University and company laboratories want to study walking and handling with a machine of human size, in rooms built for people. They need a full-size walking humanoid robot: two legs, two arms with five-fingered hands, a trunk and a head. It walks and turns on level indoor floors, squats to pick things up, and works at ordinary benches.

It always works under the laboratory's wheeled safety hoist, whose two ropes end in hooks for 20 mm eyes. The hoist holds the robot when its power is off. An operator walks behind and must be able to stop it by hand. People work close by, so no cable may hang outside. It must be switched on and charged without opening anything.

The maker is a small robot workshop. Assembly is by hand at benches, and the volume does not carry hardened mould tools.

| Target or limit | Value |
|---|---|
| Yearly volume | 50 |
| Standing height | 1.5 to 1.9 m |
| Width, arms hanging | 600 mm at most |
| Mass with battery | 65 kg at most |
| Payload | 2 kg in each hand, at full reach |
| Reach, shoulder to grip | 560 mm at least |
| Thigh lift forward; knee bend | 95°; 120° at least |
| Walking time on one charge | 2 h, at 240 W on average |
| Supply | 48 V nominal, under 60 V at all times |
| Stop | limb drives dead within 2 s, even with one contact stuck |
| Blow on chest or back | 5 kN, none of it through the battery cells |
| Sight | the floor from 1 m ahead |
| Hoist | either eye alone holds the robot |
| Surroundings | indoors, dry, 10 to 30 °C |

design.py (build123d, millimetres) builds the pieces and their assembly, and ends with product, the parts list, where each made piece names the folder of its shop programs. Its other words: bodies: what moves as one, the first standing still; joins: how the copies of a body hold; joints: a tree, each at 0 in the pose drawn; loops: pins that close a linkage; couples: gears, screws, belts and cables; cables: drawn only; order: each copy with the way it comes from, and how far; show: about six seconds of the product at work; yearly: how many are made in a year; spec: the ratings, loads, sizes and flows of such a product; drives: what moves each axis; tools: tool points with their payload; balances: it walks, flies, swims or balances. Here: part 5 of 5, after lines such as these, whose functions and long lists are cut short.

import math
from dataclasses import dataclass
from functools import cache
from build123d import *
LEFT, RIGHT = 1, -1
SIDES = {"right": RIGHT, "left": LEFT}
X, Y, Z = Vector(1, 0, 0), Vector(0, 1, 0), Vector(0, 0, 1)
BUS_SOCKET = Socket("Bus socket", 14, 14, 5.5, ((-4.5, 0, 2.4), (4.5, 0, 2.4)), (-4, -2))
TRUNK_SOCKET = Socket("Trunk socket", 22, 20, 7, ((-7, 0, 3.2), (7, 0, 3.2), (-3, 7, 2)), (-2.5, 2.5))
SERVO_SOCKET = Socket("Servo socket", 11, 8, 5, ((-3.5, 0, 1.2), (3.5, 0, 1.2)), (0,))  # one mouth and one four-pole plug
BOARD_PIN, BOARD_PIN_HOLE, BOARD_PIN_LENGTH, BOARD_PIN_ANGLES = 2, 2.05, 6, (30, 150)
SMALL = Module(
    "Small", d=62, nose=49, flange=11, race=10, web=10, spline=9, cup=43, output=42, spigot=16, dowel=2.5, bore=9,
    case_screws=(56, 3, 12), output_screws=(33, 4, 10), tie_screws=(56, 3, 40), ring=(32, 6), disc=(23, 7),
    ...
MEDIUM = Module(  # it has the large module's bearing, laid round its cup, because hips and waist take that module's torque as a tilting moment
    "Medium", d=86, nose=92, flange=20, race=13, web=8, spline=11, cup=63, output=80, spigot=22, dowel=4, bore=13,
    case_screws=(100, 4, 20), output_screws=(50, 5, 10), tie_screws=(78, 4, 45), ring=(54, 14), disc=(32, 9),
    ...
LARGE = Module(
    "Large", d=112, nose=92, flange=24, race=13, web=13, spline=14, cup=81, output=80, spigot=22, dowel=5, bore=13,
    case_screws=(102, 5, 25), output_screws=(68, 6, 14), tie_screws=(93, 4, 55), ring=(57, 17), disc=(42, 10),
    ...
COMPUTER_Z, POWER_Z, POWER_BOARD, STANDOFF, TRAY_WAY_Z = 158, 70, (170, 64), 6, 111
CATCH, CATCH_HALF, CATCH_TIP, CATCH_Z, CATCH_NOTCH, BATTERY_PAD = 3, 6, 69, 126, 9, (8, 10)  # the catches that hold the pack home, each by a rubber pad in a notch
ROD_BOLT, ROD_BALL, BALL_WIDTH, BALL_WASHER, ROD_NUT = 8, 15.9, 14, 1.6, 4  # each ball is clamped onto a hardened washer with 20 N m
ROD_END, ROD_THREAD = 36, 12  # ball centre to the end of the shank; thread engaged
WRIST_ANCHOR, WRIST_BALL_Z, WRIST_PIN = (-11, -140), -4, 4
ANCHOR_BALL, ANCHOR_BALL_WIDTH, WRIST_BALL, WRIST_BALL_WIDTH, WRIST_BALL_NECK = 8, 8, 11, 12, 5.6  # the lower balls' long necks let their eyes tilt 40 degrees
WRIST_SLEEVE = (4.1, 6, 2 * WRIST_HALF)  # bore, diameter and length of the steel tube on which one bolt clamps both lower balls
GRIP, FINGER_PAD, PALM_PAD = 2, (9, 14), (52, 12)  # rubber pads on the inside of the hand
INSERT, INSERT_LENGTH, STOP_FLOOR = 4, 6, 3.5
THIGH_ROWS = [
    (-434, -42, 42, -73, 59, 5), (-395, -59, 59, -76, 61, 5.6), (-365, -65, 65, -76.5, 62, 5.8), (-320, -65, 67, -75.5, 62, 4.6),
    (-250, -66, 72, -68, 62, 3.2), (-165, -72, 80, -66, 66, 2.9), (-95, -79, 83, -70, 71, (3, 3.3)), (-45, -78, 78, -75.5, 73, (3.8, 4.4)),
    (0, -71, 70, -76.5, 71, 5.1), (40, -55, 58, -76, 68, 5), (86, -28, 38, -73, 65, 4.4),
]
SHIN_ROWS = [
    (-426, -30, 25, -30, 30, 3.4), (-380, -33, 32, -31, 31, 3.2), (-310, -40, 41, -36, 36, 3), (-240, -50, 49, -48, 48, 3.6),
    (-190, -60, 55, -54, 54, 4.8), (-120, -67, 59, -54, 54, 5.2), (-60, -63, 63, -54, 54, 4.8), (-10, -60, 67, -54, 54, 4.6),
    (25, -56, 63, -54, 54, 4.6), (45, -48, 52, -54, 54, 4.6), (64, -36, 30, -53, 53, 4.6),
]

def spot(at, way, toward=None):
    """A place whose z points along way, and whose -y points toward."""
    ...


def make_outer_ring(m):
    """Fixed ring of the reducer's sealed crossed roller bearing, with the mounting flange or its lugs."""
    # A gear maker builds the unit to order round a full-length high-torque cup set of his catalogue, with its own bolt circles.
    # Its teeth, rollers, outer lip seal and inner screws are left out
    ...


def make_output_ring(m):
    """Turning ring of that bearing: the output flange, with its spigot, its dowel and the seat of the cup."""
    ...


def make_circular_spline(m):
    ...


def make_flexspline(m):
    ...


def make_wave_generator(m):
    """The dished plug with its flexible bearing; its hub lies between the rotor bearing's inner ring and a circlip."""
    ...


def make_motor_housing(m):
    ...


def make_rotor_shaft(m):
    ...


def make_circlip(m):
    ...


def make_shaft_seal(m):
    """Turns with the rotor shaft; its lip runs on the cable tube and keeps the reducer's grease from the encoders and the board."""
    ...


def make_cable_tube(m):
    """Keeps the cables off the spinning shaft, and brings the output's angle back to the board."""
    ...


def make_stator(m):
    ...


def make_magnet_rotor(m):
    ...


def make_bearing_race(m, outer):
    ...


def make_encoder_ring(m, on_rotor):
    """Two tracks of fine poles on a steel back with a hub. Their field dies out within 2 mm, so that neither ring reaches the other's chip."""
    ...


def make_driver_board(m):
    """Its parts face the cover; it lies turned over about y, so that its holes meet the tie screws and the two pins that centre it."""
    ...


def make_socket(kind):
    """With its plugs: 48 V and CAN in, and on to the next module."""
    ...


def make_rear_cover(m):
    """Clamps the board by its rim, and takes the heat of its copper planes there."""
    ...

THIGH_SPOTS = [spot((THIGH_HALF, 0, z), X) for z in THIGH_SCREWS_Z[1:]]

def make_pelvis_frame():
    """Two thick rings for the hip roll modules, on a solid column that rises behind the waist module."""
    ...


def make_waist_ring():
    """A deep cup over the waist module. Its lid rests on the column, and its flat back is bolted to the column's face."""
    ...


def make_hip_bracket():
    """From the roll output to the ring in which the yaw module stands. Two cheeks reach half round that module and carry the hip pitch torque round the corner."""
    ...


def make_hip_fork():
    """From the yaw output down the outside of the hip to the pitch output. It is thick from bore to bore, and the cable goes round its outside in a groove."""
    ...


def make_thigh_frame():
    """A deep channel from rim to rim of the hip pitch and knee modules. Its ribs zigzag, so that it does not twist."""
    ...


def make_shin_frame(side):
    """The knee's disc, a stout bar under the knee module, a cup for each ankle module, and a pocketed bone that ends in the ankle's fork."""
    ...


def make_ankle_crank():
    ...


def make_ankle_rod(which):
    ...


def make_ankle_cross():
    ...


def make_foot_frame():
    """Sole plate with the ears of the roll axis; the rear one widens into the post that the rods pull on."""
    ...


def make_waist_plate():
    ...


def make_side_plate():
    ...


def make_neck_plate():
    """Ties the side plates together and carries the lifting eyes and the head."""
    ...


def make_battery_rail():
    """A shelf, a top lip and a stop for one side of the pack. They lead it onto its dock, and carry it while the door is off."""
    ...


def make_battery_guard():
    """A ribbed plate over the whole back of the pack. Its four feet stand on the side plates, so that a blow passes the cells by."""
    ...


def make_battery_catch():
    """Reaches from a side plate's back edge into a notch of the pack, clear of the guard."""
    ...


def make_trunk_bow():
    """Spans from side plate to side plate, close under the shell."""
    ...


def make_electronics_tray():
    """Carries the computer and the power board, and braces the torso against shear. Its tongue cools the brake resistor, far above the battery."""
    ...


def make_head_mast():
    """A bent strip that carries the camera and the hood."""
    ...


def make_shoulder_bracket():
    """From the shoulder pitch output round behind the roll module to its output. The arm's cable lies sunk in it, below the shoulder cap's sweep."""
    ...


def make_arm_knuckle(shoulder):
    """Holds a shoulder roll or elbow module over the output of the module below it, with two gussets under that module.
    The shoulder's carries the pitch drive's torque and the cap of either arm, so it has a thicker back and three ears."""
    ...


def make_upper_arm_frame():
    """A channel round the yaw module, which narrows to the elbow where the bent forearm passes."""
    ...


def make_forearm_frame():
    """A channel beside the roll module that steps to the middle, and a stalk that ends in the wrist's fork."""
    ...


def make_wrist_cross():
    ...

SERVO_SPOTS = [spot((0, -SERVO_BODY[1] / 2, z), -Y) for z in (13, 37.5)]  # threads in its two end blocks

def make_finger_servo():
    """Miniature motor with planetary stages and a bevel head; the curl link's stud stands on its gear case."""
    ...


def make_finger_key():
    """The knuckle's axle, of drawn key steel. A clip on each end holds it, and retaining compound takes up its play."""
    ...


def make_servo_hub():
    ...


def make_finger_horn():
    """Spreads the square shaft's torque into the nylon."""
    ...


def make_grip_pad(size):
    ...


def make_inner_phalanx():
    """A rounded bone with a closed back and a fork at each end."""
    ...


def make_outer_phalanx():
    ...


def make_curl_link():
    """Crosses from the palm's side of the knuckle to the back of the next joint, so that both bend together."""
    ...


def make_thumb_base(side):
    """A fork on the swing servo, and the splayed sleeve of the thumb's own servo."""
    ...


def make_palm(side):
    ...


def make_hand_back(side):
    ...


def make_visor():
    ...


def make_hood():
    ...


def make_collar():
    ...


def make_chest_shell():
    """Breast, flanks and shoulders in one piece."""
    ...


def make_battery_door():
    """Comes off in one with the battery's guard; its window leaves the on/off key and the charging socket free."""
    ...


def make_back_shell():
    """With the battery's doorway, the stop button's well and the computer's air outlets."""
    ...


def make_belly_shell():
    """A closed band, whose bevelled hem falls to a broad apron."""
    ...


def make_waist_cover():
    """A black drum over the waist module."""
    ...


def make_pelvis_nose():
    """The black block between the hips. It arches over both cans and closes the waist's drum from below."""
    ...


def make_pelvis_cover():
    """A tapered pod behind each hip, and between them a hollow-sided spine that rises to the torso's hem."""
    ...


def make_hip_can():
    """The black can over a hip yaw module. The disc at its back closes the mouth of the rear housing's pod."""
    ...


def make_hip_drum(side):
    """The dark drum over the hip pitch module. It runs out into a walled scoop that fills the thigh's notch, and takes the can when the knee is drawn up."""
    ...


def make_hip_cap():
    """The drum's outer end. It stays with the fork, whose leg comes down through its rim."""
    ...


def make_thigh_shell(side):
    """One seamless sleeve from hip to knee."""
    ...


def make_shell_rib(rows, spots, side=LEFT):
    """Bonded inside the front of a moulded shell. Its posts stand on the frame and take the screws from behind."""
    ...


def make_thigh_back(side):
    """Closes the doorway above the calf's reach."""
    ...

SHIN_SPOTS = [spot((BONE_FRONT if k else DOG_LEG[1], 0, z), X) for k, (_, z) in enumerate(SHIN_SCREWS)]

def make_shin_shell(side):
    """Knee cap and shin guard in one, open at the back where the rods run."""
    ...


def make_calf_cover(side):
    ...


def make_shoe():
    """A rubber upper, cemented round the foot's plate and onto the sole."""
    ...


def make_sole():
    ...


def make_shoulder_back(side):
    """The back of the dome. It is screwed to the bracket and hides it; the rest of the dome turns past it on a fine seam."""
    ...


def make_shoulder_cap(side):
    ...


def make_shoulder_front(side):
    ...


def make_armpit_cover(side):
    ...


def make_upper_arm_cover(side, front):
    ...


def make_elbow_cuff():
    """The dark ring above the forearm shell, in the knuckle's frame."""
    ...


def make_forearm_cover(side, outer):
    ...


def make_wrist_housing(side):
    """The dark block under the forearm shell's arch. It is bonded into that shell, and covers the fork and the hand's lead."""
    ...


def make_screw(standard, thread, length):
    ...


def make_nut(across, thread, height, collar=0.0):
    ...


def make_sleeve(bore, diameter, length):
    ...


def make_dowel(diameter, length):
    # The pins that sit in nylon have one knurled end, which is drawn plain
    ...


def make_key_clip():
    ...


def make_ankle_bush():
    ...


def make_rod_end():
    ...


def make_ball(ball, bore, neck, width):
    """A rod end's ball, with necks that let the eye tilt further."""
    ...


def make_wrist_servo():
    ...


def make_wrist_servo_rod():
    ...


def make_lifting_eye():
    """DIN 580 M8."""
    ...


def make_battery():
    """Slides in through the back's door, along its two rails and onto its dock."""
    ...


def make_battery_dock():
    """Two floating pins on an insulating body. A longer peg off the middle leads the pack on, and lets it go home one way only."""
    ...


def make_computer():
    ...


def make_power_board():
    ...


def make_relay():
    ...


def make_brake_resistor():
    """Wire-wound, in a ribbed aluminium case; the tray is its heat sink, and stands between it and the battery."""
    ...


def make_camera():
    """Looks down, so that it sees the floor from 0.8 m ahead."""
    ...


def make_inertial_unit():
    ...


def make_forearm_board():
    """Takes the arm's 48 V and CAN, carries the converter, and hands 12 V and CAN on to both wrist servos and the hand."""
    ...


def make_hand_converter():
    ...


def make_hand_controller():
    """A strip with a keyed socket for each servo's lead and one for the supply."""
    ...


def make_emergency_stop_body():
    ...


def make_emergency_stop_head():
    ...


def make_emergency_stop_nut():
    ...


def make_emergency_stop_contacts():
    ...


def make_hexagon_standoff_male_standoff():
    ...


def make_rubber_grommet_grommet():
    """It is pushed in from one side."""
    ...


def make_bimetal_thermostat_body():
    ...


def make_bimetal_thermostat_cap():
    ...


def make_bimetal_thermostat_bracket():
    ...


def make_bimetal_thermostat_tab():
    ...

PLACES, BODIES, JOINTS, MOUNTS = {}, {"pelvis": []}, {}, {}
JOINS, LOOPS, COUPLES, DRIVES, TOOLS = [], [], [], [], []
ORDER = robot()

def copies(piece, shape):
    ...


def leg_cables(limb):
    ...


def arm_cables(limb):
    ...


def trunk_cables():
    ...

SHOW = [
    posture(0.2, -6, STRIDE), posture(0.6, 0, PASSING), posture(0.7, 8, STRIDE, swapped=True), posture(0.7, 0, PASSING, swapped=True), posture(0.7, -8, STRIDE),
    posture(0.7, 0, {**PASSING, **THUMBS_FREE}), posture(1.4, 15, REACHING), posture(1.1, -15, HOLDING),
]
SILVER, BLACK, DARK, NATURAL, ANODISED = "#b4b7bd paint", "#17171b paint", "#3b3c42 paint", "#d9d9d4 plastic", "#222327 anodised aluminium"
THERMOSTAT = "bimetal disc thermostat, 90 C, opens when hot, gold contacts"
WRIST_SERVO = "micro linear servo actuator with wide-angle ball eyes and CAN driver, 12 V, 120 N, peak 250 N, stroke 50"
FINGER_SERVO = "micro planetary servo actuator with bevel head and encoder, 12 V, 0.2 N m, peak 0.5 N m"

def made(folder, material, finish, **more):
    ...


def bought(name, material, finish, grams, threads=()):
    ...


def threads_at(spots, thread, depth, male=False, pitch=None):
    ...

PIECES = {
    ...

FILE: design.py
    "Back shell": made("back_shell", "resin", SILVER),
    "Belly shell": made("belly_shell", "resin", SILVER),
    "Battery door": made("battery_door", "PA12", SILVER),
    "Waist cover": made("waist_cover", "resin", BLACK),
    "Pelvis nose": made("pelvis_nose", "PA12", BLACK),
    "Pelvis cover": made("pelvis_cover", "PA12", "#66676e paint"),
    "Hip can": made("hip_can", "PA12", BLACK),
    "Right hip drum": made("right_hip_drum", "PA12", DARK),
    "Left hip drum": made("left_hip_drum", "PA12", DARK),
    "Hip cap": made("hip_cap", "PA12", DARK),
    "Right thigh shell": made("right_thigh_shell", "PA6", SILVER),
    "Left thigh shell": made("left_thigh_shell", "PA6", SILVER),
    "Right thigh back": made("right_thigh_back", "PA12", SILVER),
    "Left thigh back": made("left_thigh_back", "PA12", SILVER),
    "Right thigh rib": made("right_thigh_rib", "PA12", NATURAL),
    "Left thigh rib": made("left_thigh_rib", "PA12", NATURAL),
    "Right shin shell": made("right_shin_shell", "PA6", SILVER),
    "Left shin shell": made("left_shin_shell", "PA6", SILVER),
    "Shin rib": made("shin_rib", "PA12", NATURAL),
    "Right calf cover": made("right_calf_cover", "PA12", DARK),
    "Left calf cover": made("left_calf_cover", "PA12", DARK),
    "Shoe": made("shoe", "rubber NR", "#47474d rubber"),
    "Sole": made("sole", "rubber", "#2c2c31 rubber"),
    "Finger pad": made("finger_pad", "rubber", "#2c2c31 rubber"),
    "Palm pad": made("palm_pad", "rubber", "#2c2c31 rubber"),
    "Right shoulder cap": made("right_shoulder_cap", "PA12", SILVER),
    "Left shoulder cap": made("left_shoulder_cap", "PA12", SILVER),
    "Right shoulder back": made("right_shoulder_back", "PA12", SILVER),
    "Left shoulder back": made("left_shoulder_back", "PA12", SILVER),
    "Right shoulder front": made("right_shoulder_front", "PA12", BLACK),
    "Left shoulder front": made("left_shoulder_front", "PA12", BLACK),
    "Right armpit cover": made("right_armpit_cover", "PA12", BLACK),
    "Left armpit cover": made("left_armpit_cover", "PA12", BLACK),
    "Right upper arm front": made("right_upper_arm_front", "PA12", BLACK),
    "Left upper arm front": made("left_upper_arm_front", "PA12", BLACK),
    "Right upper arm back": made("right_upper_arm_back", "PA12", SILVER, inside=BLACK),
    "Left upper arm back": made("left_upper_arm_back", "PA12", SILVER, inside=BLACK),
    "Elbow cuff": made("elbow_cuff", "PA12", DARK),
    "Right forearm shell": made("right_forearm_shell", "PA12", SILVER),
    "Left forearm shell": made("left_forearm_shell", "PA12", SILVER),
    "Right forearm liner": made("right_forearm_liner", "PA12", DARK),
    "Left forearm liner": made("left_forearm_liner", "PA12", DARK),
    "Right wrist housing": made("right_wrist_housing", "PA12", BLACK),
    "Left wrist housing": made("left_wrist_housing", "PA12", BLACK),
    "Right palm": made("right_palm", "PA12", DARK),
    "Left palm": made("left_palm", "PA12", DARK),
    "Right hand back": made("right_hand_back", "PA12", SILVER),
    "Left hand back": made("left_hand_back", "PA12", SILVER),
    "Right thumb base": made("right_thumb_base", "PA12", SILVER),
    "Left thumb base": made("left_thumb_base", "PA12", SILVER),
    "Inner phalanx": made("inner_phalanx", "PA12", SILVER),
    "Outer phalanx": made("outer_phalanx", "PA12", SILVER),
    "Bus socket": bought("keyed twin power and CAN socket with short reflow legs and single-pole 2 mm plugs, 60 V 20 A, peak 30 A", "PA6", "yellow plastic", 3),
    "Trunk socket": bought("keyed twin power and CAN socket with short reflow legs and single-pole 4 mm plugs, 60 V 45 A, peak 90 A", "PA6", "yellow plastic", 9),
    "Servo socket": bought("keyed four-pole power and CAN socket with latching plug, side entry, 30 V 5 A", "PA6", "white plastic", 1),
    "Shaft seal 11": bought("rotary shaft seal 11 x 17 x 4, type A, nbr", "rubber NBR", "black rubber", 1),
    "Shaft seal 15": bought("rotary shaft seal 15 x 24 x 5, type A, nbr", "rubber NBR", "black rubber", 2.5),
    "Circlip 15": {**bought("shaft circlip DIN 471 15 x 1, groove 14.3 x 1.1", "spring steel", "blackened steel", 0.7), "flexible": True},
    "Circlip 25": {**bought("shaft circlip DIN 471 25 x 1.2, groove 23.9 x 1.3", "spring steel", "blackened steel", 1.9), "flexible": True},
    "Board pin": {"bought": "ISO2338 2x6"},
    "Rod end": bought("female rod end M8 with wide ball, bore 8, 10 kN", "steel", "blackened steel", 30, threads_at([spot(Z * -ROD_END, -Z)], ROD_BOLT, 16)),
    "Rod end ball": bought("female rod end M8 with wide ball, bore 8, 10 kN", "bearing steel", "chrome", 11),
    "Ball washer": bought("hardened washer ISO 7089 M8, 300 HV, 8.4 x 16 x 1.6", "hardened steel", "blackened steel", 1.8),
    "Ankle bush": bought("flanged composite bush 10 x 12 x 9, flange 18", "steel with PTFE lining", "bronze", 3),
    "Wrist servo": bought(WRIST_SERVO, "aluminium", "black paint", 50),
    "Wrist servo rod": bought(WRIST_SERVO, "steel", "blackened steel", 13),
    "Wrist servo ball": bought(WRIST_SERVO, "bearing steel", "chrome", 1),
    "Wrist rod ball": bought(WRIST_SERVO, "bearing steel", "blackened steel", 4),
    "Finger servo": bought(FINGER_SERVO, "steel", "blackened steel", 20, threads_at(SERVO_SPOTS, 2, 4)),
    "Finger servo hub": bought(FINGER_SERVO, "steel", "steel", 1.2),
    "Key clip": {"bought": "DIN6799 1.9", "flexible": True},
    "Hand controller": bought("six-port CAN servo hub module with keyed sockets and terminator, 12 V 4 A", "FR4", "green plastic", 4),
    "Hand converter": bought("DC-DC converter module, sixteenth brick with solder pins and heat spreader, 48 V in, 12 V 8 A out", "aluminium", "black paint", 26),
    "Battery": bought("lithium-ion battery pack 13S4P of 20 A cells, 48 V 10 Ah, 80 A, peak 180 A, with protection board, 100 A fuse, thermistor, precharge, on/off key and charging socket",
        "cells in PC-ABS V0", "dark grey plastic", 2900),
    "Battery dock": bought("keyed blind-mate battery connector, two 6 mm poles, 60 V 100 A, peak 180 A", "PA6 with gilded copper pins", "black plastic", 30),
    "Power relay": bought("DC power relay for boards with blow-out magnets, 1 NO, 60 V 100 A, peak 200 A, coil 48 V", "PBT and copper", "black plastic", 50),
    "Brake resistor": bought("wire-wound resistor in aluminium case, 3.3 ohm, 50 W size, for braking pulses", "aluminium", "#b8964a anodised aluminium", 32),
    "Thermostat body": bought(THERMOSTAT, "phenolic", "black plastic", 2.4),
    "Thermostat cap": bought(THERMOSTAT, "aluminium", "aluminium", 0.8),
    "Thermostat bracket": bought(THERMOSTAT, "steel", "zinc steel", 1.5),
    "Thermostat tab": bought(THERMOSTAT, "brass", "tin", 0.6),
    "Grommet": {**bought("push-in rubber grommet with one flange for a 12 mm hole, 12 x 8, 3 mm panel", "rubber", "black rubber", 1), "flexible": True},
    "Computer": bought("embedded computer with four-core controller, graphics module, five CAN-FD ports, radio and fan, 48 V 60 W", "aluminium", "aluminium", 620),
    "Depth camera": bought("stereo depth camera on its mount, USB, 5 V 2 W", "aluminium", "aluminium", 110),
    "Inertial unit": bought("inertial measurement unit, CAN with terminator, 48 V 0.5 W", "aluminium", "orange paint", 15),
    "Stop switch": bought("emergency stop button 16 mm, 30 mm head, twist release, 2 NC",
        "pa6", "black plastic", 5, threads_at([Pos(0, 0, -0.5)], 16, 9, male=True, pitch=1)),
    "Stop button": bought("emergency stop button 16 mm, 30 mm head, twist release, 2 NC", "pa6", "red plastic", 6),
    "Stop switch nut": bought("emergency stop button 16 mm, 30 mm head, twist release, 2 NC", "pa6", "grey plastic", 1.5, threads_at([Pos(0, 0, -2)], 16, 3.9, pitch=1)),
    "Stop contacts": bought("emergency stop button 16 mm, 30 mm head, twist release, 2 NC", "pa6", "grey plastic", 5),
    "Lifting eye": bought("eye bolt DIN580 M8, 140 kg, steel C15E, zinc-plated", "forged steel C15E", "zinc steel", 47, threads_at([Pos()], 8, 13, male=True)),
    "Standoff": bought("male-female hexagon standoff M3 x 6 + 6, 5.5 across flats, brass",
        "brass", "brass", 1.4, threads_at([Pos(0, 0, -0.75)], 3, 5.25, male=True) + threads_at([Pos(0, 0, STANDOFF)], 3, 4.5)),
    "Lock nut M4": {"bought": "ISO10511 M4", "finish": "blackened steel"},
    "Lock nut M8": {"bought": "ISO4035 M8"},
    "Thread insert": {"bought": "INSERT M3x6"},
    "Ankle pitch pin": {"bought": "ISO2338 10x40"},
    "Ankle roll pin": {"bought": "ISO2338 10x24"},
    "Wrist tilt pin": {"bought": "ISO2338 4x22"},
    "Wrist flex pin": bought("hinge pin for plastics 4 x 28, one end knurled", "stainless steel", "stainless steel", 2.7),
    "Finger pin": bought("hinge pin for plastics 3 x 18, one end knurled", "stainless steel", "stainless steel", 1),
    "Link pin": bought("hinge pin for plastics 3 x 10, one end knurled, hardened and nickel-plated", "hardened steel", "nickel", 0.55),
    "Button screw M3x6": {"bought": "ISO7380 M3x6"},
    "Button screw M3x8": {"bought": "ISO7380 M3x8"},
    "Button screw M4x16": {"bought": "ISO7380 M4x16"},
    "Button screw M8x25": {"bought": "ISO7380 M8x25"},
    "Cap screw M2x6": {"bought": "ISO4762 M2x6"},
    "Cap screw M3x12": {"bought": "ISO4762 M3x12"},
    "Cap screw M3x16": {"bought": "ISO4762 M3x16"},
    "Cap screw M3x40": {"bought": "ISO4762 M3x40"},
    "Cap screw M3x5": {"bought": "ISO4762 M3x5"},
    "Cap screw M4x10": {"bought": "ISO4762 M4x10"},
    "Cap screw M4x12": {"bought": "ISO4762 M4x12"},
    "Cap screw M4x16": {"bought": "ISO4762 M4x16"},
    "Cap screw M4x20": {"bought": "ISO4762 M4x20"},
    "Cap screw M4x30": {"bought": "ISO4762 M4x30"},
    "Cap screw M4x45": {"bought": "ISO4762 M4x45"},
    "Cap screw M4x55": {"bought": "ISO4762 M4x55"},
    "Cap screw M4x60": {"bought": "ISO4762 M4x60", "finish": "blackened steel"},
    "Cap screw M5x10": {"bought": "ISO4762 M5x10"},
    "Cap screw M5x25": {"bought": "ISO4762 M5x25"},
    "Cap screw M6x14": {"bought": "ISO4762 M6x14"},
    "Cap screw M6x20": {"bought": "ISO4762 M6x20"},
    "Tapping screw 2.2x6.5": {"bought": "TAPPING 2.2x6.5"},
    "Tapping screw 2.9x13": {"bought": "TAPPING 2.9x13"},
    "Tapping screw 2.9x16": {"bought": "TAPPING 2.9x16"},
    "Tapping screw 2.9x19": {"bought": "TAPPING 2.9x19"},
    "Tapping screw 2.9x25": {"bought": "TAPPING 2.9x25"},
    "Tapping screw 4.2x45": {"bought": "TAPPING 4.2x45"},
    "Tapping screw 4.2x60": {"bought": "TAPPING 4.2x60"},
    "Tapping screw 4.2x75": {"bought": "TAPPING 4.2x75"},
}

if __name__ == "__main__":
    assembly = Compound(children=[
        *copies("Small motor housing", make_motor_housing(SMALL)),  # Small motor housing
        *copies("Small stator", make_stator(SMALL)),  # Small stator
        *copies("Small magnet rotor", make_magnet_rotor(SMALL)),  # Small magnet rotor
        *copies("Small rotor shaft", make_rotor_shaft(SMALL)),  # Small rotor shaft
        *copies("Small rotor bearing outer", make_bearing_race(SMALL, outer=True)),  # Small rotor bearing outer
        *copies("Small rotor bearing inner", make_bearing_race(SMALL, outer=False)),  # Small rotor bearing inner
        *copies("Small wave generator", make_wave_generator(SMALL)),  # Small wave generator
        *copies("Small flexspline", make_flexspline(SMALL)),  # Small flexspline
        *copies("Small circular spline", make_circular_spline(SMALL)),  # Small circular spline
        *copies("Small output bearing outer", make_outer_ring(SMALL)),  # Small output bearing outer
        *copies("Small output bearing inner", make_output_ring(SMALL)),  # Small output bearing inner
        *copies("Small cable tube", make_cable_tube(SMALL)),  # Small cable tube
        *copies("Small motor encoder ring", make_encoder_ring(SMALL, on_rotor=True)),  # Small motor encoder ring
        *copies("Small output encoder ring", make_encoder_ring(SMALL, on_rotor=False)),  # Small output encoder ring
        *copies("Small driver board", make_driver_board(SMALL)),  # Small driver board
        *copies("Small rear cover", make_rear_cover(SMALL)),  # Small rear cover
        *copies("Medium motor housing", make_motor_housing(MEDIUM)),  # Medium motor housing
        *copies("Medium stator", make_stator(MEDIUM)),  # Medium stator
        *copies("Medium magnet rotor", make_magnet_rotor(MEDIUM)),  # Medium magnet rotor
        *copies("Medium rotor shaft", make_rotor_shaft(MEDIUM)),  # Medium rotor shaft
        *copies("Medium rotor bearing outer", make_bearing_race(MEDIUM, outer=True)),  # Medium rotor bearing outer
        *copies("Medium rotor bearing inner", make_bearing_race(MEDIUM, outer=False)),  # Medium rotor bearing inner
        *copies("Medium wave generator", make_wave_generator(MEDIUM)),  # Medium wave generator
        *copies("Medium flexspline", make_flexspline(MEDIUM)),  # Medium flexspline
        *copies("Medium circular spline", make_circular_spline(MEDIUM)),  # Medium circular spline
        *copies("Medium output bearing outer", make_outer_ring(MEDIUM)),  # Medium output bearing outer
        *copies("Medium output bearing inner", make_output_ring(MEDIUM)),  # Medium output bearing inner
        *copies("Medium cable tube", make_cable_tube(MEDIUM)),  # Medium cable tube
        *copies("Medium motor encoder ring", make_encoder_ring(MEDIUM, on_rotor=True)),  # Medium motor encoder ring
        *copies("Medium output encoder ring", make_encoder_ring(MEDIUM, on_rotor=False)),  # Medium output encoder ring
        *copies("Medium driver board", make_driver_board(MEDIUM)),  # Medium driver board
        *copies("Medium rear cover", make_rear_cover(MEDIUM)),  # Medium rear cover
        *copies("Large motor housing", make_motor_housing(LARGE)),  # Large motor housing
        *copies("Large stator", make_stator(LARGE)),  # Large stator
        *copies("Large magnet rotor", make_magnet_rotor(LARGE)),  # Large magnet rotor
        *copies("Large rotor shaft", make_rotor_shaft(LARGE)),  # Large rotor shaft
        *copies("Large rotor bearing outer", make_bearing_race(LARGE, outer=True)),  # Large rotor bearing outer
        *copies("Large rotor bearing inner", make_bearing_race(LARGE, outer=False)),  # Large rotor bearing inner
        *copies("Large wave generator", make_wave_generator(LARGE)),  # Large wave generator
        *copies("Large flexspline", make_flexspline(LARGE)),  # Large flexspline
        *copies("Large circular spline", make_circular_spline(LARGE)),  # Large circular spline
        *copies("Large output bearing outer", make_outer_ring(LARGE)),  # Large output bearing outer
        *copies("Large output bearing inner", make_output_ring(LARGE)),  # Large output bearing inner
        *copies("Large cable tube", make_cable_tube(LARGE)),  # Large cable tube
        *copies("Large motor encoder ring", make_encoder_ring(LARGE, on_rotor=True)),  # Large motor encoder ring
        *copies("Large output encoder ring", make_encoder_ring(LARGE, on_rotor=False)),  # Large output encoder ring
        *copies("Large driver board", make_driver_board(LARGE)),  # Large driver board
        *copies("Large rear cover", make_rear_cover(LARGE)),  # Large rear cover
        *copies("Pelvis frame", make_pelvis_frame()),  # Pelvis frame
        *copies("Waist ring", make_waist_ring()),  # Waist ring
        *copies("Hip bracket", make_hip_bracket()),  # Hip bracket
        *copies("Hip fork", make_hip_fork()),  # Hip fork
        *copies("Thigh frame", make_thigh_frame()),  # Thigh frame
        *copies("Ankle crank", make_ankle_crank()),  # Ankle crank
        *copies("Foot frame", make_foot_frame()),  # Foot frame
        *copies("Shoulder bracket", make_shoulder_bracket()),  # Shoulder bracket
        *copies("Arm knuckle", make_arm_knuckle(shoulder=True)),  # Arm knuckle
        *copies("Elbow knuckle", make_arm_knuckle(shoulder=False)),  # Elbow knuckle
        *copies("Upper arm frame", make_upper_arm_frame()),  # Upper arm frame
        *copies("Forearm frame", make_forearm_frame()),  # Forearm frame
        *copies("Right shin frame", make_shin_frame(RIGHT)),  # Right shin frame
        *copies("Left shin frame", make_shin_frame(LEFT)),  # Left shin frame
        *copies("Waist plate", make_waist_plate()),  # Waist plate
        *copies("Side plate", make_side_plate()),  # Side plate
        *copies("Neck plate", make_neck_plate()),  # Neck plate
        *copies("Battery guard", make_battery_guard()),  # Battery guard
        *copies("Trunk bow", make_trunk_bow()),  # Trunk bow
        *copies("Battery rail", make_battery_rail()),  # Battery rail
        *copies("Battery pad", make_grip_pad(BATTERY_PAD)),  # Battery pad
        *copies("Battery catch", make_battery_catch()),  # Battery catch
        *copies("Electronics tray", make_electronics_tray()),  # Electronics tray
        *copies("Head mast", make_head_mast()),  # Head mast
        *copies("Upper ankle rod", make_ankle_rod("upper")),  # Upper ankle rod
        *copies("Lower ankle rod", make_ankle_rod("lower")),  # Lower ankle rod
        *copies("Ankle cross", make_ankle_cross()),  # Ankle cross
        *copies("Wrist cross", make_wrist_cross()),  # Wrist cross
        *copies("Wrist sleeve", make_sleeve(*WRIST_SLEEVE)),  # Wrist sleeve
        *copies("Curl link", make_curl_link()),  # Curl link
        *copies("Finger horn", make_finger_horn()),  # Finger horn
        *copies("Power board", make_power_board()),  # Power board
        *copies("Forearm board", make_forearm_board()),  # Forearm board
        *copies("Visor", make_visor()),  # Visor
        *copies("Hood", make_hood()),  # Hood
        *copies("Collar", make_collar()),  # Collar
        *copies("Chest shell", make_chest_shell()),  # Chest shell
        *copies("Back shell", make_back_shell()),  # Back shell
        *copies("Belly shell", make_belly_shell()),  # Belly shell
        *copies("Battery door", make_battery_door()),  # Battery door
        *copies("Waist cover", make_waist_cover()),  # Waist cover
        *copies("Pelvis nose", make_pelvis_nose()),  # Pelvis nose
        *copies("Pelvis cover", make_pelvis_cover()),  # Pelvis cover
        *copies("Hip can", make_hip_can()),  # Hip can
        *copies("Right hip drum", make_hip_drum(RIGHT)),  # Right hip drum
        *copies("Left hip drum", make_hip_drum(LEFT)),  # Left hip drum
        *copies("Hip cap", make_hip_cap()),  # Hip cap
        *copies("Right thigh shell", make_thigh_shell(RIGHT)),  # Right thigh shell
        *copies("Left thigh shell", make_thigh_shell(LEFT)),  # Left thigh shell
        *copies("Right thigh back", make_thigh_back(RIGHT)),  # Right thigh back
        *copies("Left thigh back", make_thigh_back(LEFT)),  # Left thigh back
        *copies("Right thigh rib", make_shell_rib(THIGH_ROWS, THIGH_SPOTS, RIGHT)),  # Right thigh rib
        *copies("Left thigh rib", make_shell_rib(THIGH_ROWS, THIGH_SPOTS, LEFT)),  # Left thigh rib
        *copies("Right shin shell", make_shin_shell(RIGHT)),  # Right shin shell
        *copies("Left shin shell", make_shin_shell(LEFT)),  # Left shin shell

        *copies("Shin rib", make_shell_rib(SHIN_ROWS, SHIN_SPOTS)),  # Shin rib
        *copies("Right calf cover", make_calf_cover(RIGHT)),  # Right calf cover
        *copies("Left calf cover", make_calf_cover(LEFT)),  # Left calf cover
        *copies("Shoe", make_shoe()),  # Shoe
        *copies("Sole", make_sole()),  # Sole
        *copies("Finger pad", make_grip_pad(FINGER_PAD)),  # Finger pad
        *copies("Palm pad", make_grip_pad(PALM_PAD)),  # Palm pad
        *copies("Right shoulder cap", make_shoulder_cap(RIGHT)),  # Right shoulder cap
        *copies("Left shoulder cap", make_shoulder_cap(LEFT)),  # Left shoulder cap
        *copies("Right shoulder back", make_shoulder_back(RIGHT)),  # Right shoulder back
        *copies("Left shoulder back", make_shoulder_back(LEFT)),  # Left shoulder back
        *copies("Right shoulder front", make_shoulder_front(RIGHT)),  # Right shoulder front
        *copies("Left shoulder front", make_shoulder_front(LEFT)),  # Left shoulder front
        *copies("Right armpit cover", make_armpit_cover(RIGHT)),  # Right armpit cover
        *copies("Left armpit cover", make_armpit_cover(LEFT)),  # Left armpit cover
        *copies("Right upper arm front", make_upper_arm_cover(RIGHT, front=True)),  # Right upper arm front
        *copies("Left upper arm front", make_upper_arm_cover(LEFT, front=True)),  # Left upper arm front
        *copies("Right upper arm back", make_upper_arm_cover(RIGHT, front=False)),  # Right upper arm back
        *copies("Left upper arm back", make_upper_arm_cover(LEFT, front=False)),  # Left upper arm back
        *copies("Elbow cuff", make_elbow_cuff()),  # Elbow cuff
        *copies("Right forearm shell", make_forearm_cover(RIGHT, outer=True)),  # Right forearm shell
        *copies("Left forearm shell", make_forearm_cover(LEFT, outer=True)),  # Left forearm shell
        *copies("Right forearm liner", make_forearm_cover(RIGHT, outer=False)),  # Right forearm liner
        *copies("Left forearm liner", make_forearm_cover(LEFT, outer=False)),  # Left forearm liner
        *copies("Right wrist housing", make_wrist_housing(RIGHT)),  # Right wrist housing
        *copies("Left wrist housing", make_wrist_housing(LEFT)),  # Left wrist housing
        *copies("Right palm", make_palm(RIGHT)),  # Right palm
        *copies("Left palm", make_palm(LEFT)),  # Left palm
        *copies("Right hand back", make_hand_back(RIGHT)),  # Right hand back
        *copies("Left hand back", make_hand_back(LEFT)),  # Left hand back
        *copies("Right thumb base", make_thumb_base(RIGHT)),  # Right thumb base
        *copies("Left thumb base", make_thumb_base(LEFT)),  # Left thumb base
        *copies("Inner phalanx", make_inner_phalanx()),  # Inner phalanx
        *copies("Outer phalanx", make_outer_phalanx()),  # Outer phalanx
        *copies("Bus socket", make_socket(BUS_SOCKET)),  # Bus socket
        *copies("Trunk socket", make_socket(TRUNK_SOCKET)),  # Trunk socket
        *copies("Servo socket", make_socket(SERVO_SOCKET)),  # Servo socket
        *copies("Shaft seal 11", make_shaft_seal(SMALL)),  # Shaft seal 11
        *copies("Shaft seal 15", make_shaft_seal(MEDIUM)),  # Shaft seal 15
        *copies("Circlip 15", make_circlip(SMALL)),  # Circlip 15
        *copies("Circlip 25", make_circlip(MEDIUM)),  # Circlip 25
        *copies("Board pin", make_dowel(BOARD_PIN, BOARD_PIN_LENGTH)),  # Board pin
        *copies("Rod end", make_rod_end()),  # Rod end
        *copies("Rod end ball", make_ball(ROD_BALL, ROD_BOLT, 10.4, BALL_WIDTH)),  # Rod end ball
        *copies("Ball washer", make_sleeve(8.4, 16, BALL_WASHER)),  # Ball washer
        *copies("Ankle bush", make_ankle_bush()),  # Ankle bush
        *copies("Wrist servo", make_wrist_servo()),  # Wrist servo
        *copies("Wrist servo rod", make_wrist_servo_rod()),  # Wrist servo rod
        *copies("Wrist servo ball", make_ball(ANCHOR_BALL, WRIST_PIN, WRIST_BALL_NECK, ANCHOR_BALL_WIDTH)),  # Wrist servo ball
        *copies("Wrist rod ball", make_ball(WRIST_BALL, WRIST_PIN, WRIST_BALL_NECK, WRIST_BALL_WIDTH)),  # Wrist rod ball
        *copies("Finger servo", make_finger_servo()),  # Finger servo
        *copies("Finger servo hub", make_servo_hub()),  # Finger servo hub
        *copies("Finger key", make_finger_key()),  # Finger key
        *copies("Key clip", make_key_clip()),  # Key clip
        *copies("Hand controller", make_hand_controller()),  # Hand controller
        *copies("Hand converter", make_hand_converter()),  # Hand converter
        *copies("Battery", make_battery()),  # Battery
        *copies("Battery dock", make_battery_dock()),  # Battery dock
        *copies("Power relay", make_relay()),  # Power relay
        *copies("Brake resistor", make_brake_resistor()),  # Brake resistor
        *copies("Thermostat body", make_bimetal_thermostat_body()),  # Thermostat body
        *copies("Thermostat cap", make_bimetal_thermostat_cap()),  # Thermostat cap
        *copies("Thermostat bracket", make_bimetal_thermostat_bracket()),  # Thermostat bracket
        *copies("Thermostat tab", make_bimetal_thermostat_tab()),  # Thermostat tab
        *copies("Grommet", make_rubber_grommet_grommet()),  # Grommet
        *copies("Computer", make_computer()),  # Computer
        *copies("Depth camera", make_camera()),  # Depth camera
        *copies("Inertial unit", make_inertial_unit()),  # Inertial unit
        *copies("Stop switch", make_emergency_stop_body()),  # Stop switch
        *copies("Stop button", make_emergency_stop_head()),  # Stop button
        *copies("Stop switch nut", make_emergency_stop_nut()),  # Stop switch nut
        *copies("Stop contacts", make_emergency_stop_contacts()),  # Stop contacts
        *copies("Lifting eye", make_lifting_eye()),  # Lifting eye
        *copies("Standoff", make_hexagon_standoff_male_standoff()),  # Standoff
        *copies("Lock nut M4", make_nut(7, 4, 3.2, collar=1.8)),  # Lock nut M4
        *copies("Lock nut M8", make_nut(13, ROD_BOLT, ROD_NUT)),  # Lock nut M8
        *copies("Thread insert", make_sleeve(3, INSERT, -INSERT_LENGTH)),  # Thread insert
        *copies("Ankle pitch pin", make_dowel(10, 40)),  # Ankle pitch pin
        *copies("Ankle roll pin", make_dowel(10, 24)),  # Ankle roll pin
        *copies("Wrist tilt pin", make_dowel(4, 22)),  # Wrist tilt pin
        *copies("Wrist flex pin", make_dowel(4, 28)),  # Wrist flex pin
        *copies("Finger pin", make_dowel(3, 18)),  # Finger pin
        *copies("Link pin", make_dowel(3, 10)),  # Link pin
        *copies("Button screw M3x6", make_screw("ISO7380", 3, 6)),  # Button screw M3x6
        *copies("Button screw M3x8", make_screw("ISO7380", 3, 8)),  # Button screw M3x8
        *copies("Button screw M4x16", make_screw("ISO7380", 4, 16)),  # Button screw M4x16
        *copies("Button screw M8x25", make_screw("ISO7380", 8, 25)),  # Button screw M8x25
        *copies("Cap screw M2x6", make_screw("ISO4762", 2, 6)),  # Cap screw M2x6
        *copies("Cap screw M3x12", make_screw("ISO4762", 3, 12)),  # Cap screw M3x12
        *copies("Cap screw M3x16", make_screw("ISO4762", 3, 16)),  # Cap screw M3x16
        *copies("Cap screw M3x40", make_screw("ISO4762", 3, 40)),  # Cap screw M3x40
        *copies("Cap screw M3x5", make_screw("ISO4762", 3, 5)),  # Cap screw M3x5
        *copies("Cap screw M4x10", make_screw("ISO4762", 4, 10)),  # Cap screw M4x10
        *copies("Cap screw M4x12", make_screw("ISO4762", 4, 12)),  # Cap screw M4x12
        *copies("Cap screw M4x16", make_screw("ISO4762", 4, 16)),  # Cap screw M4x16
        *copies("Cap screw M4x20", make_screw("ISO4762", 4, 20)),  # Cap screw M4x20
        *copies("Cap screw M4x30", make_screw("ISO4762", 4, 30)),  # Cap screw M4x30
        *copies("Cap screw M4x45", make_screw("ISO4762", 4, 45)),  # Cap screw M4x45
        *copies("Cap screw M4x55", make_screw("ISO4762", 4, 55)),  # Cap screw M4x55
        *copies("Cap screw M4x60", make_screw("ISO4762", 4, 60)),  # Cap screw M4x60
        *copies("Cap screw M5x10", make_screw("ISO4762", 5, 10)),  # Cap screw M5x10
        *copies("Cap screw M5x25", make_screw("ISO4762", 5, 25)),  # Cap screw M5x25
        *copies("Cap screw M6x14", make_screw("ISO4762", 6, 14)),  # Cap screw M6x14
        *copies("Cap screw M6x20", make_screw("ISO4762", 6, 20)),  # Cap screw M6x20
        *copies("Tapping screw 2.2x6.5", make_screw("TAPPING", 2.2, 6.5)),  # Tapping screw 2.2x6.5
        *copies("Tapping screw 2.9x13", make_screw("TAPPING", 2.9, 13)),  # Tapping screw 2.9x13
        *copies("Tapping screw 2.9x16", make_screw("TAPPING", 2.9, 16)),  # Tapping screw 2.9x16
        *copies("Tapping screw 2.9x19", make_screw("TAPPING", 2.9, 19)),  # Tapping screw 2.9x19
        *copies("Tapping screw 2.9x25", make_screw("TAPPING", 2.9, 25)),  # Tapping screw 2.9x25
        *copies("Tapping screw 4.2x45", make_screw("TAPPING", 4.2, 45)),  # Tapping screw 4.2x45
        *copies("Tapping screw 4.2x60", make_screw("TAPPING", 4.2, 60)),  # Tapping screw 4.2x60
        *copies("Tapping screw 4.2x75", make_screw("TAPPING", 4.2, 75)),  # Tapping screw 4.2x75
    ])

product = {
    "name": "Full-size walking humanoid robot",
    "yearly": 50,
    "pieces": PIECES,
    "bodies": BODIES,
    "joins": JOINS,
    "joints": list(JOINTS.values()),
    "loops": LOOPS,
    "couples": COUPLES,
    "drives": DRIVES,
    "tools": TOOLS,
    "balances": True,
    # Rails, all. 48 V: the battery, 54.6 V full, 5 A walking, fused at 100 A and switched by its own key; through its dock and
    # two 10 mm2 leads to the power board. It gives 180 A for two seconds, and the computer keeps the sum of the limbs under that.
    # Drive rail: 48 V behind two relays in series on that board. The computer closes the first, then charges the drives (1.45 mF, 40 W idle)
    #   to 92 % through 3.3 ohm, a slow 2 A fuse and a transistor that drops with the second relay. Only then does it close that one; it reads both back.
    #   Each NC contact of the stop button holds one relay. When it opens, the computer brakes the drives and crouches; one second later each relay drops
    #   by a timer of its own, whatever the computer does. The stop cable's four cores, one to each tab, are drawn as one strand
    #   Braking current flows back into the battery; above 57.8 V a chopper on the drive rail turns it into the brake resistor: 1 kW at most, 300 W for a second.
    #   If the chopper sticks, the computer sees it and drops the relays; failing that, a quick 5 A fuse opens within two seconds, and a thermostat
    #   beside the resistor, in series with the stop button, opens at 90 C.
    #   Each leg (slow fuse 40 A, 80 A peak): hip roll, hip yaw, hip pitch and knee from socket to socket; behind 15 A on the knee's board, both ankle modules.
    #   Each arm (10 A, 20 A peak): shoulder pitch, shoulder roll, arm yaw, elbow, forearm roll and the forearm's board.
    #   Waist (10 A, 15 A peak): its module, then the inertial unit.
    #   Each of these five chains is a CAN-FD bus of its own, with 120 ohm on the power board and in its last unit (a solder jumper on the driver boards).
    # Logic rail: 48 V ahead of the relays (3 A), to the computer with its fan. 5 V, 0.4 A: from its USB port to the camera.
    # Hand rail: 12 V, 8 A from the converter on each forearm's board (4 A fuse). Three sockets give it, with the arm's CAN bus, to both wrist servos
    #   and to the hand controller, which ends that bus and serves six finger servos.
    # Each module's driver board steps down to 12 V for the gates and to 5 V (0.2 A), from which comes 3.3 V (0.1 A). It takes the stator's three leads
    # (13, 23 or 80 A peak) and its thermistor, and reads both encoder rings by two chips on its underside. There are no brakes: without power the robot
    # sinks onto its hoist. The stators' leads and the lacing are not drawn, and each plug is one piece with its socket
    "cables": [*trunk_cables(), *[line for limb in SIDES for line in leg_cables(limb) + arm_cables(limb)]],
    "order": ORDER,
    "show": SHOW,
    "spec": {"grams": 55000, "volts": 48, "watts": 240, "run_hours": 2},
}
